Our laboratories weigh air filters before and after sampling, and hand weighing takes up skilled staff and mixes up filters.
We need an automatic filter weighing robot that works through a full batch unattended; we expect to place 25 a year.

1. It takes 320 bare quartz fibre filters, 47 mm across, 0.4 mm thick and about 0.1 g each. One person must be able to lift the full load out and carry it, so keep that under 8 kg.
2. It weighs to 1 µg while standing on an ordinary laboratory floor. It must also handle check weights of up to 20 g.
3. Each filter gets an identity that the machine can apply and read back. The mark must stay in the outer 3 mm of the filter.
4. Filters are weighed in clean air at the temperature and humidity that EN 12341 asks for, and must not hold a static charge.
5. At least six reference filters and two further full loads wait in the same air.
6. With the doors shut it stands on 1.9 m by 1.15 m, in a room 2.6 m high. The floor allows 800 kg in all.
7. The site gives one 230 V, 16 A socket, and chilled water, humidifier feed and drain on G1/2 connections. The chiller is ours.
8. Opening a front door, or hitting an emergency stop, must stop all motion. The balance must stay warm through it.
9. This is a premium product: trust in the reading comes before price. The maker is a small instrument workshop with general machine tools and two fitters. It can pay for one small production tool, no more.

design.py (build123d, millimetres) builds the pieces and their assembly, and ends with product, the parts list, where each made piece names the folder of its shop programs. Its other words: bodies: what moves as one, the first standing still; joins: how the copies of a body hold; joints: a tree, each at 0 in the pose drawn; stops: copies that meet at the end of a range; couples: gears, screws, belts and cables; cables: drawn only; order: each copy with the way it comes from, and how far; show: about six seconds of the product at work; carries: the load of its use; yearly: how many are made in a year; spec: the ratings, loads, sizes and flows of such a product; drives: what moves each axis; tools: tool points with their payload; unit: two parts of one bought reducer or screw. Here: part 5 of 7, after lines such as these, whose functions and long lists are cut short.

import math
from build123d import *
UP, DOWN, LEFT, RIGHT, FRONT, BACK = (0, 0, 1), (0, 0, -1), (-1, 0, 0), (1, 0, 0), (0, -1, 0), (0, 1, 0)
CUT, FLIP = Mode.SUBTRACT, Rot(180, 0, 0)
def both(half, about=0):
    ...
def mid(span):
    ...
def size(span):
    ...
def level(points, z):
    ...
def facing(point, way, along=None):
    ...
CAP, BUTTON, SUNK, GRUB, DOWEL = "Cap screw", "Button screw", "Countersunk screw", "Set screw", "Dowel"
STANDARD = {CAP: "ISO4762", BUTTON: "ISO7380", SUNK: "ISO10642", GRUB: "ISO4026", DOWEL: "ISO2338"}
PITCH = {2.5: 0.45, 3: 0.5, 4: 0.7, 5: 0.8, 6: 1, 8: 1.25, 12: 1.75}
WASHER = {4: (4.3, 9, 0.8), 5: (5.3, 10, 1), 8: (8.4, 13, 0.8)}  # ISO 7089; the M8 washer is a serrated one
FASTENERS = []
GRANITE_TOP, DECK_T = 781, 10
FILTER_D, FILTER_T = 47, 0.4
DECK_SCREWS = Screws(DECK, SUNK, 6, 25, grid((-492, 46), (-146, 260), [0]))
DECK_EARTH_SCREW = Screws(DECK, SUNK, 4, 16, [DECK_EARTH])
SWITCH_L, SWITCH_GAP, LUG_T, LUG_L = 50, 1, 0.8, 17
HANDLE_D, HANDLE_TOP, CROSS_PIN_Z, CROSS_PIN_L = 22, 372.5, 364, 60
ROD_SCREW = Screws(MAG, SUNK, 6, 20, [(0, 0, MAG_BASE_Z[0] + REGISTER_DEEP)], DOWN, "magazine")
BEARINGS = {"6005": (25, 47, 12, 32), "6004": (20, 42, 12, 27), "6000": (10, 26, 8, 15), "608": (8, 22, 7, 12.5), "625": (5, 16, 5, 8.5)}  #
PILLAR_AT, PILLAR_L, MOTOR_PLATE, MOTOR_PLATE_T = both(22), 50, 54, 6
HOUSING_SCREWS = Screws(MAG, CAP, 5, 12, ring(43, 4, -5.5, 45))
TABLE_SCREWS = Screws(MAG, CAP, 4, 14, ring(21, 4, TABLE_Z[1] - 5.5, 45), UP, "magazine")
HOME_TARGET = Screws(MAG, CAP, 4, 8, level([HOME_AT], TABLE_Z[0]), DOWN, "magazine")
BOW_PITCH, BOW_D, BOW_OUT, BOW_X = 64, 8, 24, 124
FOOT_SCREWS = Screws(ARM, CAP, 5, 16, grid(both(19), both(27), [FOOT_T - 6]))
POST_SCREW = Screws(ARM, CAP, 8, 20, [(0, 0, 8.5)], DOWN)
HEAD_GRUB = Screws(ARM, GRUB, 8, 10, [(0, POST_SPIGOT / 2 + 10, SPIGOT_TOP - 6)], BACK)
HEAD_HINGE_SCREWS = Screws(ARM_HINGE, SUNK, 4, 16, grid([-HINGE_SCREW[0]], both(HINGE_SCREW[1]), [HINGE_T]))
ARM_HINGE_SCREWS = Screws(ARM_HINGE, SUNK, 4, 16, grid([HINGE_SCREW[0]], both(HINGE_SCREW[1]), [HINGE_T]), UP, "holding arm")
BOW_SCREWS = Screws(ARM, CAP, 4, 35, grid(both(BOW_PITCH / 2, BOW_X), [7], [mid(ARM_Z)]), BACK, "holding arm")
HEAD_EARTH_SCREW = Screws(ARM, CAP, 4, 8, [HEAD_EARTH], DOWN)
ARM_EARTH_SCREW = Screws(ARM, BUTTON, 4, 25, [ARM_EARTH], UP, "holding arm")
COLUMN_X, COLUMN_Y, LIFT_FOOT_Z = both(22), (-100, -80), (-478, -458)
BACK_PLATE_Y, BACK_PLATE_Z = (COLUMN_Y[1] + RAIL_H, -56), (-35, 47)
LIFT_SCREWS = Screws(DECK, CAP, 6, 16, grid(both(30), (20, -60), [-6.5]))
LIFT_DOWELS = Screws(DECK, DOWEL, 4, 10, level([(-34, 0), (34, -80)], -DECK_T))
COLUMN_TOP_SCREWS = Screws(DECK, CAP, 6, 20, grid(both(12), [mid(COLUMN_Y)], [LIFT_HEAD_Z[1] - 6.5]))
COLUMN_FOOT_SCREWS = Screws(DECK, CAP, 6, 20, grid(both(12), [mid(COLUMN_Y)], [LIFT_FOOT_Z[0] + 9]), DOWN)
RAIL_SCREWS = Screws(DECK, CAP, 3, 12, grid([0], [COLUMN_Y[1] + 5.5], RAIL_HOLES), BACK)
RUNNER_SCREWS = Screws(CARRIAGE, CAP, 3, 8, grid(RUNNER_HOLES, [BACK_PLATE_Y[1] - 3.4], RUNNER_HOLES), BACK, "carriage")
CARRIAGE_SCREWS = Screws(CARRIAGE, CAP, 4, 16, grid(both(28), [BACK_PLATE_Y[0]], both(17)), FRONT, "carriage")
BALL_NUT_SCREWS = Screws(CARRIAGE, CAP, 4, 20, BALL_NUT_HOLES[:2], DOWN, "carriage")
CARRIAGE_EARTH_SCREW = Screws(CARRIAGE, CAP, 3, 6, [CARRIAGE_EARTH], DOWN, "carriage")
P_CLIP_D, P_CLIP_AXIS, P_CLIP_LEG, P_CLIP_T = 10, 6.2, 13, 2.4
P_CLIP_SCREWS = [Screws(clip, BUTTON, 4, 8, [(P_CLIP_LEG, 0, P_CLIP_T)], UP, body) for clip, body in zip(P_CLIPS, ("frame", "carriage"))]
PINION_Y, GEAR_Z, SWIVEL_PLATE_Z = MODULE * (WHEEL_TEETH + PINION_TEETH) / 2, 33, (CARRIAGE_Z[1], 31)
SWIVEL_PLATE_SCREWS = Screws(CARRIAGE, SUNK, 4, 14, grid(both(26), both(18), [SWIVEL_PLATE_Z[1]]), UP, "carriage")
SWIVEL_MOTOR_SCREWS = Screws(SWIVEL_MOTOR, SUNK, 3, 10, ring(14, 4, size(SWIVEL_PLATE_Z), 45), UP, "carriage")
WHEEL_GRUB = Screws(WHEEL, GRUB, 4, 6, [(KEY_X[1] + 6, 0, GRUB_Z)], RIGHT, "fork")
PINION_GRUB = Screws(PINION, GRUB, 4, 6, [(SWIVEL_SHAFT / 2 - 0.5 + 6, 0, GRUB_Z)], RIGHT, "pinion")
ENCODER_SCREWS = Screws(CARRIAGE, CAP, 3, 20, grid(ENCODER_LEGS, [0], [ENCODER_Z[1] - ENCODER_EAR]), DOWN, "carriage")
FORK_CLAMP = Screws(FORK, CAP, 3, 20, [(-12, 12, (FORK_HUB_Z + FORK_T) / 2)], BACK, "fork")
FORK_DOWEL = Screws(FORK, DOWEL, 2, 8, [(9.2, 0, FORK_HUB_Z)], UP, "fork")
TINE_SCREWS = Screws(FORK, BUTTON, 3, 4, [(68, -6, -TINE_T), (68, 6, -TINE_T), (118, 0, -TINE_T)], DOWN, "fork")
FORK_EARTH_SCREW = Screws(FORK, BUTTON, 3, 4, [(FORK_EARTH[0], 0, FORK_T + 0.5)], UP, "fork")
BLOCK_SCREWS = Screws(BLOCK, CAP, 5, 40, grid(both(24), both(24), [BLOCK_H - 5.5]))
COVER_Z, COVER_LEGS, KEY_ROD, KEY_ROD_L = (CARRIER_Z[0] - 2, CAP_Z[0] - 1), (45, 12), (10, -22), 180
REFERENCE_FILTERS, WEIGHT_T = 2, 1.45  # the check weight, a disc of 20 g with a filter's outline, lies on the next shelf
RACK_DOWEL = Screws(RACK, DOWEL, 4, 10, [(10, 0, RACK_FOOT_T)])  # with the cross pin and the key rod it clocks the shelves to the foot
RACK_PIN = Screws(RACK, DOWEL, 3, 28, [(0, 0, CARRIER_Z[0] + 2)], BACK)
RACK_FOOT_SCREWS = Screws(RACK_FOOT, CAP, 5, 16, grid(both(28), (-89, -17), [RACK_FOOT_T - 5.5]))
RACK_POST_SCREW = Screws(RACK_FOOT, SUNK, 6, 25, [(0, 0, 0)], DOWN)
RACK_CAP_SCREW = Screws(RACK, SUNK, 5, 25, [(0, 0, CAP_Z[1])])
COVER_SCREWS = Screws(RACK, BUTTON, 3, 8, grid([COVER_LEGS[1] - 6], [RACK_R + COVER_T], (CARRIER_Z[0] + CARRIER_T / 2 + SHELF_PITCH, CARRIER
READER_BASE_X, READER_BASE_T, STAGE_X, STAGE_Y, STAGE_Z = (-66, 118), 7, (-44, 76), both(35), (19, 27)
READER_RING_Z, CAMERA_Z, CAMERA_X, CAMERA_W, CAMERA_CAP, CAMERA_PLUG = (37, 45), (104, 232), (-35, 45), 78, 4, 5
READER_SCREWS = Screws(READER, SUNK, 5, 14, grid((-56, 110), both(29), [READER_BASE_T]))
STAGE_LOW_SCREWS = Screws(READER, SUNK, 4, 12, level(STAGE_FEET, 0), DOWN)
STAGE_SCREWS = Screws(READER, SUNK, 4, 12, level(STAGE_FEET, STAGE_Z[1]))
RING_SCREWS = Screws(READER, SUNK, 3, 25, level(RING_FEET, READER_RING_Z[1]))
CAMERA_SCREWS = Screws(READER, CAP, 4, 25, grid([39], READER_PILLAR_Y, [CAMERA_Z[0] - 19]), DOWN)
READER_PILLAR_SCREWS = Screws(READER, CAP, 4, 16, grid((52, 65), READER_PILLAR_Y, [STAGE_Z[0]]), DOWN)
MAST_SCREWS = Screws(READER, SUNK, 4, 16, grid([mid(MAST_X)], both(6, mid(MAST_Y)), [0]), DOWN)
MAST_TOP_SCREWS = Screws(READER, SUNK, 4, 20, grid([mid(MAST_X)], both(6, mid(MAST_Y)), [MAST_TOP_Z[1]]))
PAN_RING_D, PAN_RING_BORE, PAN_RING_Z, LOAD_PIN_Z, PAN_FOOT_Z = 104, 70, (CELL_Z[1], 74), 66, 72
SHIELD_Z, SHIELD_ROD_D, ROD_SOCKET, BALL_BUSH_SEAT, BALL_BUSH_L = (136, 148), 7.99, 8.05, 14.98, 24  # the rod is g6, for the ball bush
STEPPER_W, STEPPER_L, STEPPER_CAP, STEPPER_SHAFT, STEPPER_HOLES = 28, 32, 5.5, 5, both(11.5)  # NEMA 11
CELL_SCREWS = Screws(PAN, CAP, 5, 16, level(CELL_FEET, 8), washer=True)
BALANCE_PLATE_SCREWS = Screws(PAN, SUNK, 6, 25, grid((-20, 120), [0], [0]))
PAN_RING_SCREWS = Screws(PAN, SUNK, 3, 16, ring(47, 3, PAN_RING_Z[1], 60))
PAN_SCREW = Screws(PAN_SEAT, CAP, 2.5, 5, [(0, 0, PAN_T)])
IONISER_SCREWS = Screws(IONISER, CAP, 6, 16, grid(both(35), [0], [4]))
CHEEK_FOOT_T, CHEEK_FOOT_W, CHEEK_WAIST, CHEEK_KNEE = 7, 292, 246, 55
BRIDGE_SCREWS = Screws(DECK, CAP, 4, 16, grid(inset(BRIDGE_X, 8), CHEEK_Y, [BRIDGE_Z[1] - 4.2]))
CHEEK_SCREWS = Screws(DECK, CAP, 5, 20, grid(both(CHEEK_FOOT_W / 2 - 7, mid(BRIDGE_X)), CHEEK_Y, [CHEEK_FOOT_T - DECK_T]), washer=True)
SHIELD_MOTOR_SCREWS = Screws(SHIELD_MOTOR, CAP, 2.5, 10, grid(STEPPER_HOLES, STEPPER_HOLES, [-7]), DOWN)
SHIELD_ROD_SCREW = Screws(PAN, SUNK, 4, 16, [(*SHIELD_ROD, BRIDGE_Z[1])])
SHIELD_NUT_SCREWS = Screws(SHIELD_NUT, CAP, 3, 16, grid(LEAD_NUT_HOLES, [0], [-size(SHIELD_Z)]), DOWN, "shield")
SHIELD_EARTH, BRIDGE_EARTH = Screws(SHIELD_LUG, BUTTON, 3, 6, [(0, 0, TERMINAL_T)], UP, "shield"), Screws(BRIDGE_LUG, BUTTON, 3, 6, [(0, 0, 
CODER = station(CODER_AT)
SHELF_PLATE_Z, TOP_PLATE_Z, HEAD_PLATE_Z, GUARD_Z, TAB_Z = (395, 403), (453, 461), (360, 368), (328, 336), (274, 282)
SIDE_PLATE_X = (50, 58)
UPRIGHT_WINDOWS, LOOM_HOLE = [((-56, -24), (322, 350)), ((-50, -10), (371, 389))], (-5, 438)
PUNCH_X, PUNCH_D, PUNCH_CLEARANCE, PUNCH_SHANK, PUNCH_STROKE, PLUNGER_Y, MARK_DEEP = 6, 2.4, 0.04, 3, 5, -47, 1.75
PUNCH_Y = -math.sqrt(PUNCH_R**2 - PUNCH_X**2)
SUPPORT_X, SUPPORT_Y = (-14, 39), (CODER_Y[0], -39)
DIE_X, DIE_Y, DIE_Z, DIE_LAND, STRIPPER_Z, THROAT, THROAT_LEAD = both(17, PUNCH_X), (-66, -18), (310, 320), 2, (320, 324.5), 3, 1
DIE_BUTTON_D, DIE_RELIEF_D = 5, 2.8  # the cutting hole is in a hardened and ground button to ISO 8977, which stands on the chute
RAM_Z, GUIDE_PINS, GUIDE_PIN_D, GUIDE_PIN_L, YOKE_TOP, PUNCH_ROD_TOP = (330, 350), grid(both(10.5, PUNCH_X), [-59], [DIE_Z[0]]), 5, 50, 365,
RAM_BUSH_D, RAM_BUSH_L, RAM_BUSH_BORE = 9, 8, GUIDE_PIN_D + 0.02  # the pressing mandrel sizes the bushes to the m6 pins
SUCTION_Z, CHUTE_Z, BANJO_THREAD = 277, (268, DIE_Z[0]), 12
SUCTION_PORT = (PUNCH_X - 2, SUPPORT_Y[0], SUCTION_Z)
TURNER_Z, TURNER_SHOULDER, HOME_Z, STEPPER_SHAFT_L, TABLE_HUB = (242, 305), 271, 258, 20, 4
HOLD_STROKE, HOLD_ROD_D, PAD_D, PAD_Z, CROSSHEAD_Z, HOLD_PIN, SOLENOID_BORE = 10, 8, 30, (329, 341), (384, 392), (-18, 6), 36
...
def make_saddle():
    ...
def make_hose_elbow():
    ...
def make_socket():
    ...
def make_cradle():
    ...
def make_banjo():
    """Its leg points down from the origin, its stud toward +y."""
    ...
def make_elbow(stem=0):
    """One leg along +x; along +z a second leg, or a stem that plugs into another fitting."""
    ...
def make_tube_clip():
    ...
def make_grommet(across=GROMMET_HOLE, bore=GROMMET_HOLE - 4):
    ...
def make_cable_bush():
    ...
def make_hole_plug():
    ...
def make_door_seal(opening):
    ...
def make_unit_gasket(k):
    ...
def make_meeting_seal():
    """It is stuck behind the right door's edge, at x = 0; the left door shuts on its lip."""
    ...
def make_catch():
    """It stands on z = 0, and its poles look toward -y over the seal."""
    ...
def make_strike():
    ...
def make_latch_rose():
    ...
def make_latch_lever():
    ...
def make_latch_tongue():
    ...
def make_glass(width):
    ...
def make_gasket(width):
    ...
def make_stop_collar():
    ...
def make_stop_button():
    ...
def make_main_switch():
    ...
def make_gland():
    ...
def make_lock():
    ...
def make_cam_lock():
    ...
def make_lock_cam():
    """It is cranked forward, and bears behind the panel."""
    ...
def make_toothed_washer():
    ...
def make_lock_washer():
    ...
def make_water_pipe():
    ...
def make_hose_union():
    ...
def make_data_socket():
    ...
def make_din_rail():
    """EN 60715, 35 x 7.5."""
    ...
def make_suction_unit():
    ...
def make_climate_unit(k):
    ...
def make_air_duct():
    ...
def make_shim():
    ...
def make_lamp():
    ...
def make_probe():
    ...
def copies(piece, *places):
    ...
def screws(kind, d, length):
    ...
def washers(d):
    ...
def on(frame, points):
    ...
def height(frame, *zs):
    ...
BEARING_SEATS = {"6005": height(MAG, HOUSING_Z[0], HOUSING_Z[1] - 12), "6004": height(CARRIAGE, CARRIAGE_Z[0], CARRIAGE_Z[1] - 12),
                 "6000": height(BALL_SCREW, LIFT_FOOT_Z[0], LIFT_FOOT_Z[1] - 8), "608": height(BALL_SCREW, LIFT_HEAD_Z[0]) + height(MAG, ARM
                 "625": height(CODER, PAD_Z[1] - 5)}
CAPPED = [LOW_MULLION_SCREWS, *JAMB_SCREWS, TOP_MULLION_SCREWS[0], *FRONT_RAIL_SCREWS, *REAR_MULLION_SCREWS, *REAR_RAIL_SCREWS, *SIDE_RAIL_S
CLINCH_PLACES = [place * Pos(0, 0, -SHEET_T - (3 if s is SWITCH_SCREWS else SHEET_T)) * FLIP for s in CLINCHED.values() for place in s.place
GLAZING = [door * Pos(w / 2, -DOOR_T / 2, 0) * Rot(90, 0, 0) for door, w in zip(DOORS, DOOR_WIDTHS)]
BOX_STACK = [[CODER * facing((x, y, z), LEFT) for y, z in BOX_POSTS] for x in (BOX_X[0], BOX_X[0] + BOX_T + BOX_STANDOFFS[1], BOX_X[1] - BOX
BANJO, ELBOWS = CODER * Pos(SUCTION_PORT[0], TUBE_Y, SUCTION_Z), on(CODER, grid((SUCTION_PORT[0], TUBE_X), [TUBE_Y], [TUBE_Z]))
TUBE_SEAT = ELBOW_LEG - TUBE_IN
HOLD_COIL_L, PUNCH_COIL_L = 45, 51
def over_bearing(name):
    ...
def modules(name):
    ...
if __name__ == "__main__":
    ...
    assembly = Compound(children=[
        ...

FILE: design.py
        *copies(make_motor_shaft(STEPPER_SHAFT, STEPPER_SHAFT_L), STEPPER * Pos(0, 0, STEPPER_L) * Rot(0, 0, 180)),  # Coder motor shaft
        *copies(make_coder_spindle(), CODER),  # Coder spindle
        *copies(make_bearing_tab(), CODER),  # Bearing tab
        *copies(make_tab_bush(), CODER * Pos(0, 0, TAB_Z[1] - TAB_BUSH[2]) * Rot(0, 0, TAB_SLOT_AT)),  # Tab bush
        *copies(make_stepper(TAB_MOTOR_SCREWS, 6), TAB_MOTOR),  # Tab motor
        *copies(make_lead_screw(), TAB_MOTOR),  # Tab screw
        *copies(make_lead_nut(), TAB_NUT),  # Tab nut
        *copies(make_centring_pin(), *on(CODER, CENTRE_PINS)),  # Centring pin
        *copies(make_coder_table(), CODER),  # Coder table
        *copies(make_die_support(), CODER),  # Die support
        *copies(make_chute(), CODER),  # Chute
        *copies(make_die(), CODER),  # Die
        *copies(make_die_button(), CODER * Pos(PUNCH_X, PUNCH_Y, 0)),  # Die button
        *copies(make_stripper(), CODER),  # Stripper
        *copies(make_dowel(GUIDE_PIN_D, GUIDE_PIN_L), *on(CODER, GUIDE_PINS)),  # Guide pin
        *copies(make_guide_screw(), CODER * Pos(*HOLD_PIN, HEAD_PLATE_Z[1])),  # Guide screw
        *copies(make_punch_block(), CODER),  # Punch block
        *copies(sleeve(RAM_BUSH_BORE, RAM_BUSH_D, 0, RAM_BUSH_L), *on(CODER, level(GUIDE_PINS, RAM_Z[0]) + level(GUIDE_PINS, RAM_Z[1] - RAM_BUSH_L))),  # Punch bush
        *copies(make_punch(), CODER * Pos(PUNCH_X, PUNCH_Y, 0)),  # Punch
        *copies(make_punch_yoke(), CODER),  # Punch yoke
        *copies(make_punch_rod(), CODER * Pos(PUNCH_X, PLUNGER_Y, 0)),  # Punch rod
        *copies(make_nut(5, 8, 2.5), CODER * Pos(PUNCH_X, PLUNGER_Y, PUNCH_ROD_TOP), CODER * Pos(0, 0, CROSSHEAD_Z[1])),  # Thin nut M5
        *copies(make_solenoid(32, PUNCH_COIL_L, 19, PUNCH_COIL_SCREWS), PUNCH_COIL),  # Punch solenoid
        *copies(make_plunger(19, PUNCH_STROKE, -71, 20, PUNCH_COIL_L), PUNCH_COIL),  # Punch plunger
        *copies(make_guard_tab(), CODER),  # Guard tab
        *copies(make_head_plate(), CODER),  # Head plate
        *copies(make_rod_guide(), CODER),  # Rod guide
        *copies(make_hold_down_rod(), CODER),  # Hold-down rod
        *copies(make_hold_down_pad(), CODER),  # Hold-down pad
        *copies(make_crosshead(), CODER),  # Crosshead
        *copies(make_solenoid(26, HOLD_COIL_L, 11, HOLD_COIL_SCREWS), HOLD_COIL),  # Hold-down solenoid
        *copies(make_plunger(11, HOLD_STROKE, -77, 4, HOLD_COIL_L), HOLD_COIL),  # Hold-down plunger
        *copies(make_standoff(4, 8, TOP_PLATE_Z[0] - HEAD_PLATE_Z[1]), *on(CODER, HEX_PILLARS)),  # Hexagon pillar
        *copies(make_shelf_plate(), CODER),  # Shelf plate
        *copies(make_side_plate(), CODER),  # Side plate
        *copies(make_cable_bush(), CODER * facing((SIDE_PLATE_X[1], *LOOM_HOLE), RIGHT)),  # Cable bush
        *copies(make_top_plate(), CODER),  # Top plate
        *copies(make_pump(), PUMP),  # Air pump
        *copies(make_hose_elbow(), CODER * Pos(AIR_PORT) * Rot(90, 0, 0)),  # Hose elbow
        *copies(make_nozzle(), CODER * Pos(NOZZLES[1])),  # Nozzle
        *copies(make_filter_sensor(), CODER * Pos(NOZZLES[0])),  # Filter sensor
        *copies(make_saddle(), *on(CODER, SADDLES)),  # Fibre saddle
        *copies(make_socket(), SOCKET),  # Sensor amplifier
        *copies(make_cradle(), SOCKET),  # Amplifier cradle
        *copies(make_banjo(), BANJO),  # Banjo fitting
        *copies(make_elbow(SUCTION_Z - TUBE_Z - TUBE_SEAT), ELBOWS[0]),  # Stem elbow
        *copies(make_elbow(), ELBOWS[1] * Rot(0, 0, 90) * Rot(-90, 0, 0)),  # Union elbow
        *copies(sleeve(TUBE_D - 4, TUBE_D, TUBE_SEAT, TUBE_X - SUCTION_PORT[0] - TUBE_SEAT), ELBOWS[0] * Rot(0, 90, 0)),  # Front tube
        *copies(sleeve(TUBE_D - 4, TUBE_D, TUBE_SEAT, TUBE_END - TUBE_Y), ELBOWS[1] * Rot(-90, 0, 0)),  # Side tube
        *copies(make_tube_clip(), CLIP),  # Tube clip
        *copies(make_standoff(3, 5.5, BOX_STANDOFFS[0], 6), *BOX_STACK[0]),  # Box standoff
        *copies(make_standoff(3, 5.5, BOX_STANDOFFS[1], 6), *BOX_STACK[1]),  # Board standoff
        *copies(make_standoff(3, 5.5, BOX_STANDOFFS[2], 6), *BOX_STACK[2]),  # Cover standoff
        *copies(make_box_base(), CODER),  # Box base
        *copies(make_nut(3, 5.5, 2.4), *[place * Pos(0, 0, -BOX_T) * FLIP for place in SCREEN_SCREWS.places]),  # Nut M3
        *copies(make_coder_board(), BOARD),  # Coder board
        *copies(make_box_cover(), CODER),  # Box cover
        *copies(make_grommet(), *on(CODER, BOX_GROMMETS), *on(WALLS[1], WALL_PORTS)),  # Grommet
        *copies(make_inner_ring("6005"), *BEARING_SEATS["6005"]),  # Bearing 6005 inner
        *copies(make_outer_ring("6005"), *BEARING_SEATS["6005"]),  # Bearing 6005 outer
        *copies(make_inner_ring("6004"), *BEARING_SEATS["6004"]),  # Bearing 6004 inner
        *copies(make_outer_ring("6004"), *BEARING_SEATS["6004"]),  # Bearing 6004 outer
        *copies(make_inner_ring("6000"), *BEARING_SEATS["6000"]),  # Bearing 6000 inner
        *copies(make_outer_ring("6000"), *BEARING_SEATS["6000"]),  # Bearing 6000 outer
        *copies(make_inner_ring("608"), *BEARING_SEATS["608"]),  # Bearing 608 inner
        *copies(make_outer_ring("608"), *BEARING_SEATS["608"]),  # Bearing 608 outer
        *copies(make_inner_ring("625"), *BEARING_SEATS["625"]),  # Bearing 625 inner
        *copies(make_outer_ring("625"), *BEARING_SEATS["625"]),  # Bearing 625 outer
        *copies(make_spindle_spacer(), over_bearing("6005")),  # Spindle spacer
        *copies(make_shaft_spacer(), over_bearing("6004")),  # Shaft spacer
        *copies(make_screw_spacer(), over_bearing("6000")),  # Screw spacer
        *copies(make_corner_post(), *POSTS[:3]),  # Corner post

        *copies(make_hinge_post(), POSTS[3]),  # Hinge post
        *copies(make_end_plate(), *END_PLATES),  # End plate
        *copies(make_bottom_rail(), FRONT_RAILS[0]),  # Bottom rail
        *copies(make_sill_rail(), FRONT_RAILS[1]),  # Sill rail
        *copies(make_lintel_rail(), FRONT_RAILS[2]),  # Lintel rail
        *copies(make_top_rail(), FRONT_RAILS[3]),  # Top rail
        *copies(make_rear_bottom_rail(), REAR_RAILS[0]),  # Rear bottom rail
        *copies(make_rear_sill_rail(), REAR_RAILS[1]),  # Rear sill rail
        *copies(make_rear_lintel_rail(), REAR_RAILS[2]),  # Rear lintel rail
        *copies(make_rear_top_rail(), REAR_RAILS[3]),  # Rear top rail
        *copies(make_side_rail(), SIDE_RAILS[0], *SIDE_RAILS[3:]),  # Side rail
        *copies(make_side_sill_rail(), SIDE_RAILS[1]),  # Side sill rail
        *copies(make_side_lintel_rail(), SIDE_RAILS[2]),  # Side lintel rail
        *copies(make_low_mullion(), *LOW_MULLIONS),  # Low mullion
        *copies(make_jamb(), *JAMBS),  # Jamb
        *copies(make_top_mullion(), TOP_MULLION),  # Top mullion
        *copies(make_left_rear_mullion(), REAR_MULLIONS[0]),  # Left rear mullion
        *copies(make_right_rear_mullion(), REAR_MULLIONS[1]),  # Right rear mullion
        *copies(make_middle_rear_mullion(), REAR_MULLIONS[2]),  # Middle rear mullion
        *copies(make_hole_plug(), *[p for s in CAPPED for seat in s.seats for p in height(seat, BAR - BAR_WALL)]),  # Hole plug
        *copies(make_left_panel(), FRONT_PANELS["left"]),  # Left panel
        *copies(make_middle_panel(), FRONT_PANELS["middle"]),  # Middle panel
        *copies(make_right_panel(), FRONT_PANELS["right"]),  # Right panel
        *copies(make_left_transom(), FRONT_PANELS["left"]),  # Left transom
        *copies(make_middle_transom(), FRONT_PANELS["middle"]),  # Middle transom
        *copies(make_narrow_panel(), REAR_CHAMBER_PANELS[0]),  # Narrow panel
        *copies(make_rear_left_panel(), REAR_CHAMBER_PANELS[1]),  # Rear left panel
        *copies(make_rear_right_panel(), REAR_CHAMBER_PANELS[2]),  # Rear right panel
        *copies(make_top_left_frame(), COVER_FRAMES[0]),  # Top left frame
        *copies(make_top_left_cover(), PANEL_COVERS[0]),  # Top left cover
        *copies(make_narrow_frame(), COVER_FRAMES[1]),  # Narrow frame
        *copies(make_narrow_cover(), PANEL_COVERS[1]),  # Narrow cover
        *copies(make_side_frame(), COVER_FRAMES[2]),  # Side frame
        *copies(make_side_cover(), PANEL_COVERS[2]),  # Side cover
        *copies(turned((2, -0.9), (CLINCH_HOLE / 2, -0.9), (CLINCH_HOLE / 2, 0), (3.95, 0), (3.95, 2), (2, 2)), *CLINCH_PLACES),  # Clinch nut
        *copies(turned((0, 0), (2, 0), (2, STUD_L - 0.5), (1.5, STUD_L), (0, STUD_L)), *[seat * Pos(0, 0, -SHEET_T) for _, seat, _ in STUDS]),  # Clinch stud
        *copies(make_toothed_washer(), *EARTH_POINTS.values()),  # Toothed washer
        *copies(make_ring_terminal(4, LUG_T), *LUGS.values()),  # Earth lug
        *copies(make_lock_washer(), *[LUGS[name] * Pos(0, 0, LUG_T) for name in EARTH_STUDS]),  # Lock washer
        *copies(make_door_switch(), *DOOR_SWITCHES),  # Door switch
        *copies(make_switch_spacer(), *DOOR_SWITCHES),  # Switch spacer
        *copies(make_door_actuator(), *ACTUATORS),  # Door transponder
        *copies(make_top_right_panel(), FRONT_PANELS["top right"]),  # Top right panel
        *copies(make_rear_panel(), REAR_PANELS[0]),  # Rear panel
        *copies(make_top_rear_panel(), REAR_PANELS[1]),  # Top rear panel
        *copies(make_hatch_cover(), HATCH),  # Hatch cover
        *copies(make_side_panel(), *SIDE_PANELS[1:]),  # Side panel
        *copies(make_chamber_side_panel(), RIGHT_PANEL),  # Chamber side panel
        *copies(make_service_door(), *LEAVES[:2]),  # Service door
        *copies(make_top_service_door(), LEAVES[2]),  # Top service door
        *copies(make_lock(), *LOCKS),  # Service handle
        *copies(make_cam_lock(), *CAM_LOCKS),  # Cam lock
        *copies(make_nut(CAM_LOCK_D, 22, 3), *[lock * Pos(0, 0, -SHEET_T - 3) for lock in CAM_LOCKS]),  # Cam lock nut
        *copies(make_lock_cam(), *CAM_LOCKS),  # Cam lock tongue
        *copies(make_roof(), ROOF),  # Roof
        *copies(make_ceiling(), CEILING),  # Ceiling
        *copies(make_side_floor(), SIDE_FLOOR),  # Side floor
        *copies(make_edge_bearer(), EDGE_BEARER),  # Edge bearer
        *copies(make_cross_bearer(), *CROSS_BEARERS),  # Cross bearer
        *copies(make_slotted_wall(), WALLS[0]),  # Slotted wall
        *copies(make_right_wall(), WALLS[1]),  # Right wall
        *copies(make_stiffener(), *STIFFENERS),  # Stiffener
        *copies(make_left_liner(), LINERS[0]),  # Left liner
        *copies(make_right_liner(), LINERS[1]),  # Right liner
        *copies(make_hinge_stile(), *[pair[0] for pair in STILES]),  # Hinge stile
        *copies(make_latch_stile(), STILES[0][1]),  # Latch stile
        *copies(make_meeting_stile(), STILES[1][1]),  # Meeting stile
        *copies(make_handle_stile(), STILES[2][1]),  # Handle stile
        *copies(make_latch_rose(), LATCH),  # Latch rose
        *copies(make_latch_lever(), LATCH),  # Latch lever
        *copies(make_latch_tongue(), LATCH),  # Latch tongue
        *copies(make_catch(), *CATCHES[:4]),  # Magnetic catch
        *copies(make_catch(), *CATCHES[4:]),  # Side door catch
        *copies(make_strike(), *STRIKES),  # Strike plate
        *copies(make_door_seal(size(JAMB_X) - BAR), panel_frame((mid(JAMB_X), CAB_Y[0], mid(TIERS[1])), FRONT)),  # Door seal
        *copies(make_door_seal(size(CLEAR_Y)), panel_frame((CAB_X[0], mid(CAB_Y), mid(TIERS[1])), LEFT)),  # Side door seal
        *copies(make_meeting_seal(), DOORS[1] * Pos(DOOR_W, 0, 0)),  # Meeting seal
        *copies(make_door_rail(), *DOOR_RAILS[:2]),  # Door rail
        *copies(make_opposite_door_rail(), *DOOR_RAILS[2:4]),  # Opposite door rail
        *copies(make_side_door_rail(), DOOR_RAILS[4]),  # Side door rail
        *copies(make_side_door_top_rail(), DOOR_RAILS[5]),  # Side door top rail
        *copies(make_glass(DOOR_W), *GLAZING[:2]),  # Door glass
        *copies(make_gasket(DOOR_W), *GLAZING[:2]),  # Door gasket
        *copies(make_glass(SIDE_DOOR_W), GLAZING[2]),  # Side door glass
        *copies(make_gasket(SIDE_DOOR_W), GLAZING[2]),  # Side door gasket
        *copies(make_hinge_base(DOOR_OPENS, DOOR_T), *[shut * hinge for shut in DOORS_SHUT for hinge in DOOR_HINGES]),  # Door hinge
        *copies(make_hinge_leaf(), *[door * hinge for door in DOORS for hinge in DOOR_HINGES]),  # Door hinge leaf
        *copies(make_stop_collar(), STOP),  # Stop collar
        *copies(make_stop_button(), STOP * Pos(0, 0, STOP_COLLAR_T)),  # Stop button
        *copies(make_data_socket(), DATA_SOCKET),  # Data socket
        *copies(make_nut(22, 26, 2.5), *[part * Pos(0, 0, -SHEET_T - 2.5) for part in (STOP, DATA_SOCKET)]),  # Panel nut M22
        *copies(make_main_switch(), MAIN_SWITCH),  # Main switch
        *copies(make_gland(), *GLANDS),  # Cable gland
        *copies(make_hose_union(), *HOSE_UNIONS),  # Hose union
        *copies(make_water_pipe(), *WATER_PIPES),  # Water pipe
        *copies(make_grommet(PIPE_HOLE, 22), *PIPE_GROMMETS),  # Pipe grommet
        *copies(make_nut(20, 24, 3), *[part * Pos(0, 0, -SHEET_T - 3) for part in GLANDS]),  # Gland nut
        *copies(make_electrics_plate(), ELECTRICS),  # Electrics plate
        *copies(make_din_rail(), *DIN_RAILS),  # DIN rail
        *modules("Circuit breaker"),  # Circuit breaker
        *modules("Power supply"),  # Power supply
        *modules("Safety relay"),  # Safety relay
        *modules("Controller"),  # Controller
        *modules("Contactor"),  # Contactor
        *modules("Servo drive"),  # Servo drive
        *modules("Stepper drive"),  # Stepper drive
        *modules("Terminal block"),  # Terminal block
        *copies(make_suction_unit(), SUCTION),  # Suction unit
        *copies(make_tray(both(PLATE_TRAY_L / 2), PLATE_TRAY_SCREWS, flange=TRAY_FLANGE), PLATE_TRAY),  # Plate tray
        *copies(make_tray(both(REAR_TRAY_L / 2), REAR_TRAY_SCREWS[0]), *REAR_TRAYS),  # Rear tray
        *copies(make_tray(both(TOP_TRAY_L / 2), TOP_TRAY_SCREWS[0]), *TOP_TRAYS),  # Top tray
        *copies(make_tray(both(size(TRAY_ENDS) / 2), CROSS_TRAY_SCREWS[0], tee=TRAY_W), *CROSS_TRAYS),  # Cross tray
        *copies(make_tray(STAND_RISER_Z, STAND_RISER_SCREWS[0]), *STAND_RISERS),  # Stand trunking
        *copies(make_trunking_lid(STAND_RISER_Z, TRAY_W), *STAND_RISERS),  # Stand trunking lid
        *copies(make_tray(WALL_RISER_Z, WALL_RISER_SCREWS, RISER_W, mouth=RISER_MOUTH), WALL_RISER),  # Wall trunking
        *copies(make_trunking_lid(WALL_RISER_Z, RISER_W), WALL_RISER),  # Wall trunking lid
        *copies(make_climate_unit(0), FAN_UNIT),  # Fan filter unit
        *copies(make_climate_unit(1), CONDITIONER),  # Air conditioner
        *copies(make_air_duct(), FAN_UNIT * facing((-CLIMATE_W[0] / 2, *AIR_DUCT_AT), LEFT)),  # Air duct
        *copies(make_unit_gasket(0), FAN_UNIT),  # Outlet gasket
        *copies(make_unit_gasket(1), CONDITIONER),  # Return gasket
        *copies(make_shim(), *SHIMS),  # Shim
        *copies(make_lamp(), LAMP),  # Lamp
        *copies(make_probe(), PROBE),  # Climate probe
        *screws(BUTTON, 3, 4),  # Button screw M3x4
        *screws(BUTTON, 3, 6),  # Button screw M3x6
        *screws(BUTTON, 3, 8),  # Button screw M3x8
        *screws(BUTTON, 3, 12),  # Button screw M3x12
        *screws(BUTTON, 4, 5),  # Button screw M4x5
        *screws(BUTTON, 4, 6),  # Button screw M4x6
        *screws(BUTTON, 4, 8),  # Button screw M4x8
        *screws(BUTTON, 4, 10),  # Button screw M4x10
        *screws(BUTTON, 4, 12),  # Button screw M4x12
        *screws(BUTTON, 4, 25),  # Button screw M4x25
        *screws(BUTTON, 4, 30),  # Button screw M4x30
        *screws(BUTTON, 5, 10),  # Button screw M5x10
        *screws(BUTTON, 5, 12),  # Button screw M5x12
        *screws(CAP, 2.5, 5),  # Cap screw M2.5x5
        *screws(CAP, 2.5, 8),  # Cap screw M2.5x8
        *screws(CAP, 2.5, 10),  # Cap screw M2.5x10
        *screws(CAP, 3, 6),  # Cap screw M3x6
        *screws(CAP, 3, 8),  # Cap screw M3x8
        *screws(CAP, 3, 10),  # Cap screw M3x10
        *screws(CAP, 3, 12),  # Cap screw M3x12
        *screws(CAP, 3, 14),  # Cap screw M3x14
        *screws(CAP, 3, 16),  # Cap screw M3x16
        *screws(CAP, 3, 20),  # Cap screw M3x20
        *screws(CAP, 4, 8),  # Cap screw M4x8
        *screws(CAP, 4, 12),  # Cap screw M4x12
        *screws(CAP, 4, 14),  # Cap screw M4x14
        *screws(CAP, 4, 16),  # Cap screw M4x16
        *screws(CAP, 4, 20),  # Cap screw M4x20
        *screws(CAP, 4, 25),  # Cap screw M4x25
        *screws(CAP, 4, 35),  # Cap screw M4x35
        *screws(CAP, 5, 12),  # Cap screw M5x12
        *screws(CAP, 5, 16),  # Cap screw M5x16
        *screws(CAP, 5, 20),  # Cap screw M5x20
        *screws(CAP, 5, 40),  # Cap screw M5x40
        *screws(CAP, 6, 16),  # Cap screw M6x16
        *screws(CAP, 6, 20),  # Cap screw M6x20
        *screws(CAP, 6, 30),  # Cap screw M6x30
        *screws(CAP, 8, 20),  # Cap screw M8x20
        *screws(CAP, 8, 25),  # Cap screw M8x25
        *screws(SUNK, 3, 10),  # Countersunk screw M3x10
        *screws(SUNK, 3, 16),  # Countersunk screw M3x16
        *screws(SUNK, 3, 25),  # Countersunk screw M3x25
        *screws(SUNK, 4, 12),  # Countersunk screw M4x12
        *screws(SUNK, 4, 14),  # Countersunk screw M4x14
        *screws(SUNK, 4, 16),  # Countersunk screw M4x16
        *screws(SUNK, 4, 20),  # Countersunk screw M4x20
        *screws(SUNK, 4, 50),  # Countersunk screw M4x50
        *screws(SUNK, 5, 14),  # Countersunk screw M5x14
        *screws(SUNK, 5, 20),  # Countersunk screw M5x20
        *screws(SUNK, 5, 25),  # Countersunk screw M5x25
        *screws(SUNK, 6, 20),  # Countersunk screw M6x20
        *screws(SUNK, 6, 25),  # Countersunk screw M6x25
        *screws(GRUB, 3, 4),  # Set screw M3x4
        *screws(GRUB, 4, 6),  # Set screw M4x6
        *screws(GRUB, 8, 10),  # Set screw M8x10
        *screws(GRUB, 8, 25),  # Set screw M8x25
        *screws(DOWEL, 2, 8),  # Dowel 2x8
        *screws(DOWEL, 3, 28),  # Dowel 3x28
        *screws(DOWEL, 4, 10),  # Dowel 4x10
        *screws(DOWEL, 4, 16),  # Dowel 4x16
        *washers(4),  # Washer M4
        *washers(5),  # Washer M5
        *washers(8),  # Washer M8
    ])


# ================================================================ product
def n(name, *numbers):
    return [f"{name}-{k}" for k in numbers or [1]]


def every(name, count, first=1):
    return n(name, *range(first, first + count))


def one(*names):
    """Copies by name; the first copy, if no number is given."""
    return [name if name[0] == "@" or name.rpartition("-")[2].isdigit() else f"{name}-1" for name in names]


def point(frame, *at):
    return [round(v, 3) for v in (frame * Pos(*at or (0, 0, 0))).position]


def way(frame, direction=UP):
    return [round(v, 6) for v in (frame * Pos(direction)).position - frame.position]


def thread(d, start, end, male=False, pitch=None):
    start, end = [[0, 0, p] if isinstance(p, (int, float)) else list(p) for p in (start, end)]
    return {"male": male, "d": d, "pitch": pitch or PITCH[d], "from": start, "to": end}


def threads_for(s, grip, frame=None):
    """The tapped holes that a set of screws goes into, behind the grip."""
    return [thread(s.d, point(p, 0, 0, -grip), point(p, 0, 0, -s.length - 2 * PITCH[s.d])) for p in s.seen_from(frame)]


def made(material, finish, *names, **more):
    return {name: {"folder": name.lower().replace(" ", "_").replace("-", "_"), "material": material, "finish": finish, **more} for name in names}


def bought(what, finish, material, grams, *threads, **more):
    return {"bought": what, "finish": finish, "material": material, "grams": grams, **({"threads": list(threads)} if threads else {}), **more}


def standoff(d, length, grams, male=0, material="brass"):
    deep = min(length - 0.8 * bool(male), 3 * d + 1)
    far = [thread(d, length + male, length, True)] if male else [thread(d, length, length - deep)] * (deep < length)
    return bought(f"hexagon standoff M{d} x {length:g}, {'male' if male else 'female'}-female", "nickel", material, grams, thread(d, 0, deep), *far)


ALU, PROFILE, STAINLESS, SHEET, POM = "aluminium 6061-T6", "aluminium 6063-T6", "stainless steel 303", "steel DC01", "acetal (POM)"
GREY, DARK, BLACK, SILVER, PAINT, PLASTIC = "#7b7f80 anodised", "#45474a anodised", "#17181a anodised", "aluminium", "#d7d9d6 paint", "black plastic"
TABLE_MOTOR = "brushless servo gearmotor 42 mm, 24 V 30 W, planetary gearbox 64:1 with 5 arcmin of play, with encoder"
LIFT_MOTOR = "brushless servomotor 42 mm, 24 V 60 W, with spring brake and encoder"
SWIVEL_GEARMOTOR = "brushless servo gearmotor 32 mm, 24 V 20 W, planetary gearbox 19:1 with 15 arcmin of play, with encoder"
SCREW_STEPPER, CODER_STEPPER = "lead screw stepper motor 28 mm, 24 V 0.67 A, Tr6 x 2, with nut, tapped 4.5 deep at the rear", "stepper motor 28 mm, 24 V 0.67 A, 0.06 N m, tapped 4.5 deep at the rear"
PUNCH_SOLENOID, HOLD_SOLENOID = "push solenoid 24 V 48 W at 10% duty, stroke 5, with a return spring of 12 N and a thermal fuse of 130 C", "push solenoid 24 V 6 W, stroke 10, with a return spring of 2.5 N"
RAIL, BALL_SCREW_SET = "miniature linear guide, size 15, rail 400 with one long runner, 6.4 kN", "ball screw and nut 12 x 4, thread 433 long, 8.8 kN"
ARM_HINGE_SET, DOOR_HINGE_SET = "torque hinge 62 x 36, 1.5 N m, with stop at 85 degrees", "torque hinge 62 x 36 on a riser, 1.5 N m, with stop at 110 degrees"
CAMERA, PANE, SIDE_PANE = "vision sensor with ring light, 24 V 6 W", "toughened glass pane 371 x 625 x 6 in its EPDM gasket", "toughened glass pane 642 x 625 x 6 in its EPDM gasket"
ENCODER = "absolute hollow-shaft encoder 38 mm, bore 12, 17 bit, 24 V 1 W, with clamp ring and spring tether"
WINDOW_HANDLE, CAM_LOCK = "window handle on an oval rose, square 7, with a detent brake of 1 N m at each quarter turn", "cam lock 19 x 8, cranked cam 35, keyed alike"

PIECES = {
    **made(ALU, GREY, "Deck", "Post head", "Holding arm", "Centring block", "Rack foot", "Rack cap", "Shelf carrier", "Pan ring"),
    **made(ALU, DARK, "Turntable", "Magazine base", "Post foot", "Arm post", "Rack post", "Punch block"),
    **made(ALU, SILVER, "Table housing", "Motor plate", "Lift head", "Lift column", "Lift foot", "Carriage back", "Carriage block", "Swivel plate",
           "Pan stem", "Punch yoke", "End plate", "Stiffener", "Left transom", "Middle transom"),
    **made(ALU, BLACK, "Fork arm", "Reader base", "Reader stage", "Reader ring", "Reader pillar", "Cable mast", "Mast plate", "Balance plate", "Bridge cheek", "Bridge top",
           "Shield carrier", "Coder base", "Coder upright", "Bearing tab", "Die support", "Chute", "Guard tab", "Head plate", "Rod guide", "Crosshead", "Shelf plate", "Side plate", "Top plate"),
    **made(STAINLESS, "stainless steel", "Table spindle", "Index cone", "Magazine rod", "Magazine handle", "Fork shaft", "Swivel pinion", "Coder spindle",
           "Centring pin", "Punch rod", "Hold-down rod", "Spindle spacer", "Shaft spacer", "Screw spacer"),
    **made("stainless steel 304", "stainless steel", "Fork tines", "Weighing pan"), **made("bearing steel 100Cr6", "steel", "Shield rod"),
    **made("alloy steel 42CrMo4", "blackened steel", "Die"), **made("tool steel O1", "steel", "Punch"),
    **made("brass C360", "brass", "Stripper", "Swivel wheel", "Rack spacer"), **made("brass C360", "nickel", "Contact"),
    **made(POM, PLASTIC, "Locating cone", set=True), **made(POM, PLASTIC, "Centring cone"),  # a carbon-filled, conductive grade
    **made(POM, "white plastic", "Hold-down pad", "Tab bush"), **made("PA12", "white plastic", "Coder table"),
    **made("FR4", "#1d8a55 plastic", "Magazine disc", "Reference shelf", "Coder board"),
    **made("aluminium 5052-H32", "#17181a paint", "Rack cover", "Box base", "Box cover"),
    **made("mild steel S235", "dark grey paint", "Stand leg", "Stand rail", "Rear stand rail", "Stand cross rail", "Stand plate", "Damper plate"),
    **made(PROFILE, SILVER, "Corner post", "Hinge post", "Bottom rail", "Sill rail", "Lintel rail", "Top rail", "Rear bottom rail", "Rear sill rail", "Rear lintel rail",
           "Rear top rail", "Side rail", "Side sill rail", "Side lintel rail", "Low mullion", "Jamb", "Top mullion", "Left rear mullion", "Right rear mullion", "Middle rear mullion", "Hinge stile", "Handle stile",
           "Latch stile", "Meeting stile", "Door rail", "Opposite door rail", "Side door rail", "Side door top rail"),
    **made(SHEET, PAINT, "Left panel", "Middle panel", "Right panel", "Narrow panel", "Top right panel", "Rear panel", "Top rear panel", "Side panel", "Chamber side panel",
           "Top left frame", "Top left cover", "Narrow frame", "Narrow cover", "Side frame", "Side cover", "Hatch cover",
           "Rear left panel", "Rear right panel", "Service door", "Top service door", "Roof", "Ceiling", "Side floor", "Slotted wall", "Right wall", "Left liner", "Right liner"),
    **made("galvanised steel DX51D", "zinc steel", "Electrics plate", "Edge bearer", "Cross bearer"),

    **{s.name: {"bought": f"{STANDARD[s.kind]} {s.size}", "finish": "stainless steel"} for s in FASTENERS},
    **{f"Washer M{d}": {"bought": f"ISO7089 M{d}", "finish": "stainless steel"} for d in (4, 5)},
    "Washer M8": bought("serrated safety washer M8, 8.4 x 13 x 0.8", "zinc steel", "spring steel", 0.5),
    **{f"Bearing {name} {side}": {"bought": f"BEARING {name}"} for name in BEARINGS for side in ("inner", "outer")},
    "Nut M3": {"bought": "ISO4032 M3"}, "Nut M4": {"bought": "ISO4032 M4"}, "Thin nut M5": {"bought": "ISO4035 M5"}, "Foot nut": {"bought": "ISO4035 M12"}, "Switch nut": {"bought": "ISO4035 M8x1"},
    "Clinch nut": {"bought": "CLINCH M4"}, "Key rod": {"bought": f"ROD M4x{KEY_ROD_L}"},
    "Cross pin": {"bought": f"ISO2338 6x{CROSS_PIN_L}"},
    "Clinch stud": {"bought": f"STUD M4x{STUD_L}"}, "Toothed washer": bought("toothed lock washer M4, DIN 6797 A, 4.3 x 8 x 0.5", "zinc steel", "spring steel", 0.1),
    "Lock washer": bought("spring lock washer M4, DIN 127 B, 4.1 x 7.6 x 0.9", "zinc steel", "spring steel", 0.2),
    "Guide pin": bought(f"hardened dowel pin {GUIDE_PIN_D} m6 x {GUIDE_PIN_L}, steel, ISO 8734", "ground steel", "hardened steel, 60 HRC", 7.7),
    "Die button": bought(f"headless die button {DIE_BUTTON_D} x {size(DIE_Z)}, hole {PUNCH_D}, ISO 8977 A, hardened, ground in the hole and on both ends", "ground steel", "hardened steel, 62 HRC", 1.1),
    "Guide screw": bought(f"shoulder screw {GUIDE_PIN_D} x {GUIDE_SCREW_L}, M4", "stainless steel", "stainless steel", 7, thread(4, -GUIDE_SCREW_THREAD, 0, True)),
    "Filter": bought("quartz fibre filter 47 mm", "white", "felt", 0.11, prop=True),  # a mat of quartz fibres
    "Check weight": bought(f"disc weight 20 g, {FILTER_D} x {WEIGHT_T}, made to order and calibrated", "stainless steel", "stainless steel", 20),
    "Levelling foot": bought("levelling foot M12 x 40, base 80, 450 kg", PLASTIC, "steel", 180, thread(12, 70, 30, True)),
    "Damper": bought("rubber buffer mount 40 x 40 M8, two studs 23 mm, 710 N, 130 N/mm", "black rubber", "rubber", 110, thread(DAMPER_THREAD, 0, -DAMPER_STUD, True)),
    "Granite": bought("granite weighing slab 940 x 724 x 92, cut to order, with thread inserts", "#646c70 paint", "granite", 155000,
                      *[t for s, grip in zip(GRANITE_INSERTS, (DECK_T, DECK_T, CHEEK_FOOT_T + WASHER[5][2], 4)) for t in threads_for(s, grip, FLOOR)]),
    "Lock nut M25": bought("shaft lock nut KM5, M25 x 1.5", "steel", "steel", 28, thread(25, -7, 0, pitch=1.5)),
    "Lock nut M20": bought("shaft lock nut KM4, M20 x 1", "steel", "steel", 19, thread(20, -6, 0, pitch=1)),
    "Lock nut M10": bought("shaft lock nut M10 x 1", "steel", "steel", 10, thread(10, -8, 0, pitch=1)),
    "Earth brush": bought("sprung earthing brush in M6 holder", "brass", "brass", 8, thread(6, 30, 8, True)),
    "Coupling": bought("clamp coupling 25 x 30, bores 8 and 8, 5 N m", SILVER, "aluminium", 35),
    "Motor pillar": standoff(4, PILLAR_L, 16, 8, "steel"), "Stage standoff": standoff(4, STAGE_Z[0] - READER_BASE_T, 3),
    "Hexagon pillar": standoff(4, TOP_PLATE_Z[0] - HEAD_PLATE_Z[1], 35, material="steel"),
    "Box standoff": standoff(3, BOX_STANDOFFS[0], 10, 6), "Board standoff": standoff(3, BOX_STANDOFFS[1], 2, 6), "Cover standoff": standoff(3, BOX_STANDOFFS[2], 6, 6),
    "Ring spacer": bought("spacer sleeve 3.2 x 6 x 10", BLACK, "aluminium", 0.5),
    "Table motor": bought(TABLE_MOTOR, BLACK, "steel", 740, *threads_for(MOTOR_SCREWS[0], MOTOR_PLATE_T)), "Table motor shaft": bought(TABLE_MOTOR, "steel", "steel", 13),
    "Lift motor": bought(LIFT_MOTOR, BLACK, "steel", 690, *threads_for(MOTOR_SCREWS[1], MOTOR_PLATE_T)), "Lift motor shaft": bought(LIFT_MOTOR, "steel", "steel", 13),
    "Swivel motor": bought(SWIVEL_GEARMOTOR, BLACK, "steel", 340, *threads_for(SWIVEL_MOTOR_SCREWS, size(SWIVEL_PLATE_Z))), "Swivel motor shaft": bought(SWIVEL_GEARMOTOR, "steel", "steel", 8),
    "Shield motor": bought(SCREW_STEPPER, BLACK, "steel", 110, *threads_for(SHIELD_MOTOR_SCREWS, 7)), "Shield screw": bought(SCREW_STEPPER, "steel", "steel", 20),
    "Shield nut": bought(SCREW_STEPPER, "brass", "brass", 15, *threads_for(SHIELD_NUT_SCREWS, size(SHIELD_Z))),
    "Tab motor": bought(SCREW_STEPPER, BLACK, "steel", 110, *threads_for(TAB_MOTOR_SCREWS, 5)), "Tab screw": bought(SCREW_STEPPER, "steel", "steel", 20),
    "Tab nut": bought(SCREW_STEPPER, "brass", "brass", 15, *threads_for(TAB_NUT_SCREWS, size(TAB_Z))),
    "Punch bush": bought("sintered bronze bush 5 x 9 x 8", "bronze", "sintered bronze SINT-A50, oil-soaked", 2.3),
    "Swivel encoder": bought(ENCODER, BLACK, "aluminium", 45), "Swivel encoder hub": bought(ENCODER, "stainless steel", "stainless steel", 25),
    "Wheel key": bought("parallel key DIN6885 A 8 x 7 x 20, steel C45", "steel", "steel C45", 8),
    "Coder motor": bought(CODER_STEPPER, BLACK, "steel", 100, *threads_for(STEPPER_SCREWS, 1.5)), "Coder motor shaft": bought(CODER_STEPPER, "steel", "steel", 5),
    "Punch solenoid": bought(PUNCH_SOLENOID, "#e4e4e0 paint", "steel", 260, *threads_for(PUNCH_COIL_SCREWS, size(TOP_PLATE_Z))),
    "Punch plunger": bought(PUNCH_SOLENOID, "steel", "steel", 110, thread(5, -71, -PUNCH_COIL_L - 1, True)),
    "Hold-down solenoid": bought(HOLD_SOLENOID, "zinc steel", "steel", 150, *threads_for(HOLD_COIL_SCREWS, size(TOP_PLATE_Z))),
    "Hold-down plunger": bought(HOLD_SOLENOID, "steel", "steel", 35, thread(5, -77, -HOLD_COIL_L - 1, True)),
    "Arm hinge": bought(ARM_HINGE_SET, PLASTIC, "zinc", 45), "Arm hinge leaf": bought(ARM_HINGE_SET, PLASTIC, "zinc", 40),
    "Door hinge": bought(DOOR_HINGE_SET, SILVER, "aluminium", 130), "Door hinge leaf": bought(DOOR_HINGE_SET, SILVER, "aluminium", 25),
    "Bow handle": bought("bow handle 8 mm, holes 64 apart, M4", "stainless steel", "stainless steel", 38, *[thread(4, (x, 0, 0), (x, 0, 8)) for x in both(BOW_PITCH / 2)]),
    "Guide bush": bought("dry wrapped bush 25 x 28 x 15, PTFE lined", "steel", "steel", 14),
    "Lift rail": bought(RAIL, "steel", "steel", 420), "Lift runner": bought(RAIL, "steel", "steel", 92, *threads_for(RUNNER_SCREWS, size(BACK_PLATE_Y) - 3.4)),
    "Buffer": bought("rubber buffer 10 x 8 with M4 stud", "black rubber", "rubber", 2, thread(4, 0, -8, True)),
    "Ball screw": bought(BALL_SCREW_SET, "steel", "steel", 400, thread(10, LIFT_FOOT_Z[1] - 36, LIFT_FOOT_Z[0] + 1, True, 1)), "Ball nut": bought(BALL_SCREW_SET, "steel", "steel", 140),
    "Ring terminal": bought("insulated ring terminal M3", "red plastic", "copper", 0.7),
    "Inductive switch": bought(f"inductive switch M8 x 1, {SWITCH_L} long, 24 V, PNP, range 2 on all metals", "nickel", "brass", 18, thread(8, -1, 2 - SWITCH_L, True, 1)),
    "Door switch": bought("RFID-coded safety switch 40 x 22 x 14, 24 V, two channels, ISO 14119 type 4, on within 8, off beyond 18", "#e8c21a plastic", "PA6", 25),
    "Switch spacer": bought("plastic spacer 40 x 22 x 10 for mounting on metal", PLASTIC, "PA6", 9), "Door transponder": bought("coded RFID tag 24 x 12 x 5, passive, for two M3 screws", "#e8c21a plastic", "PA6", 2),
    "P-clip": bought("nylon P-clip 10 mm, 10 wide, M4, black", PLASTIC, "PA6", 1), "Small P-clip": bought(f"moulded cable clamp for a cable of {SMALL_CLIP_D}, M4 hole {P_CLIP_LEG} from its axis", PLASTIC, "PA6", 0.7),
    "Plate tray": bought(f"PVC cable tray 60 x 40 with wall flange, cut to {PLATE_TRAY_L}", "grey plastic", "PVC", 145),
    **{name: bought(f"PVC cable tray 60 x 40, cut to {length:g}", "grey plastic", "PVC", grams)
       for name, length, grams in (("Rear tray", REAR_TRAY_L, 125), ("Top tray", TOP_TRAY_L, 90), ("Cross tray", size(TRAY_ENDS), 310))},
    **{name: bought(f"PVC trunking 60 x 40 with snap-on lid, cut to {size(STAND_RISER_Z)}", "grey plastic", "PVC", grams) for name, grams in (("Stand trunking", 140), ("Stand trunking lid", 55))},
    **{name: bought(f"PVC trunking 40 x 40 with snap-on lid, cut to {size(WALL_RISER_Z)}", "grey plastic", "PVC", grams) for name, grams in (("Wall trunking", 425), ("Wall trunking lid", 150))},
    "Earth lug": bought("insulated ring terminal M4", "blue plastic", "copper", 1),
    "Camera": bought(CAMERA, PLASTIC, "aluminium", 620, *threads_for(CAMERA_SCREWS, 19), thread(16, (CAMERA_PLUG, 0, CAMERA_Z[1] + 12), (CAMERA_PLUG, 0, CAMERA_Z[1]), True, 0.75)),
    "Camera sleeve": bought(CAMERA, SILVER, "aluminium", 170),
    "Camera plug": bought("circular plug M16, 8 poles, keyed", PLASTIC, "PA6", 30, thread(16, 3, 12, pitch=0.75)),
    "Weighing cell": bought("microbalance weighing cell, 22 g x 1 ug, 24 V 8 W", "stainless steel", "stainless steel", 3500, *threads_for(PAN_RING_SCREWS, size(PAN_RING_Z))),
    "Ioniser": bought("ionising blower on its stand, 24 V 10 W", "#cfc8b4 plastic", "ABS", 650),
    "Ball bush": bought("linear ball bush LM8UU", "steel", "steel", 13),
    "Glass bell": bought("glass draft shield 84 x 52, conductive coating", "clear", "glass", 110),
    "Air pump": bought("diaphragm air pump 24 V 3 W", "#d9d9d6 plastic", "PA6", 70, *threads_for(PUMP_SCREWS, size(SIDE_PLATE_X))),
    "Hose elbow": bought("push-in elbow M5 for 6 mm hose", "nickel", "brass", 7, thread(5, 0, -5, True)),
    "Nozzle": bought("ball nozzle M5 with a bendable 3 mm tube", "nickel", "brass", 8, thread(5, 0, NOZZLE_STUD, True)),
    "Filter sensor": bought("fibre-optic head M5 on a ball joint", "nickel", "brass", 9, thread(5, 0, NOZZLE_STUD, True)),
    "Fibre saddle": bought("nylon cable saddle 18 x 9.5 x 7, for two M3 screws", "white plastic", "PA6", 1.2),
    **{name: bought("fibre-optic amplifier 24 V 1 W, with its cradle", finish, "ABS", grams) for name, finish, grams in (("Sensor amplifier", "#3fc7a8 plastic", 15), ("Amplifier cradle", PLASTIC, 4))},
    "Banjo fitting": bought("push-in banjo M12 x 1.5 for 12 mm tube", PLASTIC, "PA6", 40, thread(BANJO_THREAD, (0, SUPPORT_Y[0] - TUBE_Y, 0), (0, SUPPORT_Y[0] - TUBE_Y + 9, 0), True, 1.5)),
    "Stem elbow": bought("push-in elbow with stem, 12 mm", PLASTIC, "PA6", 20), "Union elbow": bought("push-in union elbow, 12 mm", PLASTIC, "PA6", 22),
    "Front tube": bought("polyurethane tube 12 x 8, 95 long", "#1f7fe0 plastic", "PU", 7), "Side tube": bought("polyurethane tube 12 x 8, 147 long", "#1f7fe0 plastic", "PU", 11),
    "Tube clip": bought("tube clip 12 mm", "#2f86c4 plastic", "PA6", 3),
    "Grommet": bought("rubber grommet, hole 14, bore 10, groove 1.5", "black rubber", "rubber", 1.1),
    "Cable bush": bought("push-in rubber cable bush, hole 14, bore 12, 8 long", "black rubber", "rubber", 0.5),
    "Hole plug": bought("hole plug 14", "#c4c6c8 plastic", "LDPE", 0.4),
    "Service handle": bought("recessed handle 34 x 120", "#3a3c3f plastic", "zinc", 120, *threads_for(LOCK_SCREWS[0], SHEET_T)),
    "Door glass": bought(PANE, "clear", "glass", 3530), "Door gasket": bought(PANE, "black rubber", "rubber", 140),
    "Side door glass": bought(SIDE_PANE, "clear", "glass", 6020), "Side door gasket": bought(SIDE_PANE, "black rubber", "rubber", 180),
    "Latch rose": bought(WINDOW_HANDLE, SILVER, "aluminium", 35), "Latch lever": bought(WINDOW_HANDLE, SILVER, "aluminium", 90, *threads_for(TONGUE_SCREW, WASHER[5][2] + 0.3)),
    "Latch tongue": bought(f"latch tongue {TONGUE_L}, square 7", "zinc steel", "steel", 21),
    "Magnetic catch": bought("magnetic catch for profile doors, slotted, 60 N", PLASTIC, "PA6", 30), "Side door catch": bought("magnetic catch for profile doors, slotted, 80 N", PLASTIC, "PA6", 34),
    "Strike plate": bought("strike plate 50 x 12 x 1.5, for two M3 screws", "zinc steel", "steel", 6.8),
    "Door seal": bought("skinned soft polyurethane foam sealing strip 10 x 8, 4 kPa at 25% squeeze, self-adhesive, 3.2 m", "black rubber", "foam", 25),
    "Side door seal": bought("skinned soft polyurethane foam sealing strip 10 x 8, 4 kPa at 25% squeeze, self-adhesive, 2.9 m", "black rubber", "foam", 23),
    "Meeting seal": bought("silicone lip seal 38 x 3, self-adhesive, 680 long", "black rubber", "silicone", 92),
    "Slab seal": bought("soft foam sealing strip 12 x 11, self-adhesive, 3.4 m", "light grey rubber", "foam", 45),
    "Outlet gasket": bought("foam sealing tape 25 x 3.2, self-adhesive, 2.3 m", "black rubber", "foam", 18),
    "Return gasket": bought("foam sealing tape 25 x 3.2, self-adhesive, 1.9 m", "black rubber", "foam", 15),
    "Duct plug": bought("slit foam cable plug for a hole of 60", "black rubber", "foam", 10),
    "Cam lock": bought(CAM_LOCK, "blackened steel", "zinc", 22, thread(CAM_LOCK_D, 0, -CAM_LOCK_L, True, 1)),
    "Cam lock nut": bought(CAM_LOCK, "zinc steel", "steel", 3, thread(CAM_LOCK_D, 0, 3, pitch=1)), "Cam lock tongue": bought(CAM_LOCK, "zinc steel", "steel", 12),
    "Data socket": bought("RJ45 panel coupler 22 mm", PLASTIC, "PA6", 18, thread(22, 0, -30, True, 1)),
    "Hose union": bought("hexagon socket, Rp1/2 to G1/2 with a flat seat", "brass", "brass", 80,
                         thread(PIPE_THREAD, 0, PIPE_IN + 3, pitch=PIPE_PITCH), thread(PIPE_THREAD, UNION_L, UNION_L - PIPE_IN - 3, pitch=PIPE_PITCH)),
    "Water pipe": bought(f"barrel nipple R1/2 x {PIPE_L}, EN 10241", "stainless steel", "stainless steel 316", 140,
                         thread(PIPE_THREAD, 0, PIPE_IN + 4, True, PIPE_PITCH), thread(PIPE_THREAD, PIPE_L, PIPE_L - PIPE_IN - 4, True, PIPE_PITCH)),
    "Pipe grommet": bought("rubber grommet, hole 28, bore 22, groove 1.5", "black rubber", "rubber", 3),
    "Air duct": bought("flexible duct connector 250 x 100, EPDM, with a hose clip at each end", "black rubber", "rubber", 320),
    "Shim": bought("laminated slotted shim 30 x 30 x 3, for M6", SILVER, "aluminium", 6),
    "Stop button": bought("one-piece emergency stop 22 mm, mushroom 40, twist release, 2 NC, 24 V 3 A", "red plastic", "PA6", 60, thread(22, 0, -45, True, 1)),
    "Stop collar": bought("guard collar 58 x 18 for a 22 mm mushroom head", "#e8c21a plastic", "PA6", 14),
    "Panel nut M22": bought("hex lock nut M22x1, 26 across flats, 2.5 high", "nickel", "brass", 4, thread(22, 0, 2.5, pitch=1)),
    "Main switch": bought("main switch 230 V 20 A, 2 poles, lockable", "#e8c21a plastic", "PA6", 140),
    "Cable gland": bought("cable gland M20 x 1.5 with strain relief", "grey plastic", "PA6", 12, thread(20, 0, -9, True, 1.5)),
    "Gland nut": bought("hex lock nut M20x1.5, 24 across flats, 3 high", "grey plastic", "PA6", 2, thread(20, 0, 3, pitch=1.5)),
    "DIN rail": bought("top-hat rail EN 60715, 35 x 7.5", "zinc steel", "steel", 110),
    "Circuit breaker": bought("residual current circuit breaker 230 V 16 A, 30 mA, 2 poles, with rail clip", "light grey plastic", "PA6", 230),
    "Power supply": bought("power supply 230 V to 24 V 20 A 480 W, 30 A for 4 s, with rail clip", SILVER, "aluminium", 1100),
    "Safety relay": bought("safety relay 24 V, contacts 30 A DC, monitored reset, with rail clip", "#e8c21a plastic", "PA6", 380),
    "Contactor": bought("contactor 230 V 20 A, 2 poles, coil 24 V 3 W, with rail clip", "light grey plastic", "PA6", 130),
    "Controller": bought("motion controller 24 V 8 W, 16 inputs, 8 outputs of 2 A in two groups with supplies of their own, CAN, RS-232, 3 x RS-485, 2 x Ethernet, with rail clip", "dark grey plastic", "PA6", 450),
    "Servo drive": bought("servo drive 24 V 5 A, 10 A peak, with logic supply of its own, second encoder input, brake output and rail clip", "#2b4d8c plastic", "aluminium", 260),
    "Stepper drive": bought("stepper drive 24 V 1.5 A, with rail clip", "dark grey plastic", "PA6", 120),
    "Terminal block": bought("terminal block, 16 ways with fuse holders, 24 A, with rail clip", "grey plastic", "PA6", 160),
    "Suction unit": bought("suction pump with filter cup, 24 V 20 W", "grey paint", "aluminium", 1400),

    "Fan filter unit": bought("fan filter unit H13, 230 V 120 W", "white paint", "steel", 28000, *threads_for(CEILING_SCREWS[0], UNIT_GAP + SHEET_T)),
    "Air conditioner": bought("water-cooled air conditioner with humidifier, 230 V 1800 W, with 10 A fuse, thermostat, humidistat, RS-485, thermal cut-out, drip tray and overflow guard",
                              "light grey paint", "steel", 62000, *threads_for(CEILING_SCREWS[1], UNIT_GAP + SHEET_T),
                              *[thread(PIPE_THREAD, (x, y, z), (x, y - PIPE_IN - 3, z), pitch=PIPE_PITCH) for x, y, z in WATER_PORTS]),
    "Lamp": bought("LED lamp 24 V 8 W", "white plastic", "aluminium", 300),
    "Climate probe": bought("temperature and humidity probe 24 V 0.5 W", "stainless steel", "stainless steel", 90, *threads_for(PROBE_SCREWS, SHEET_T)),
}
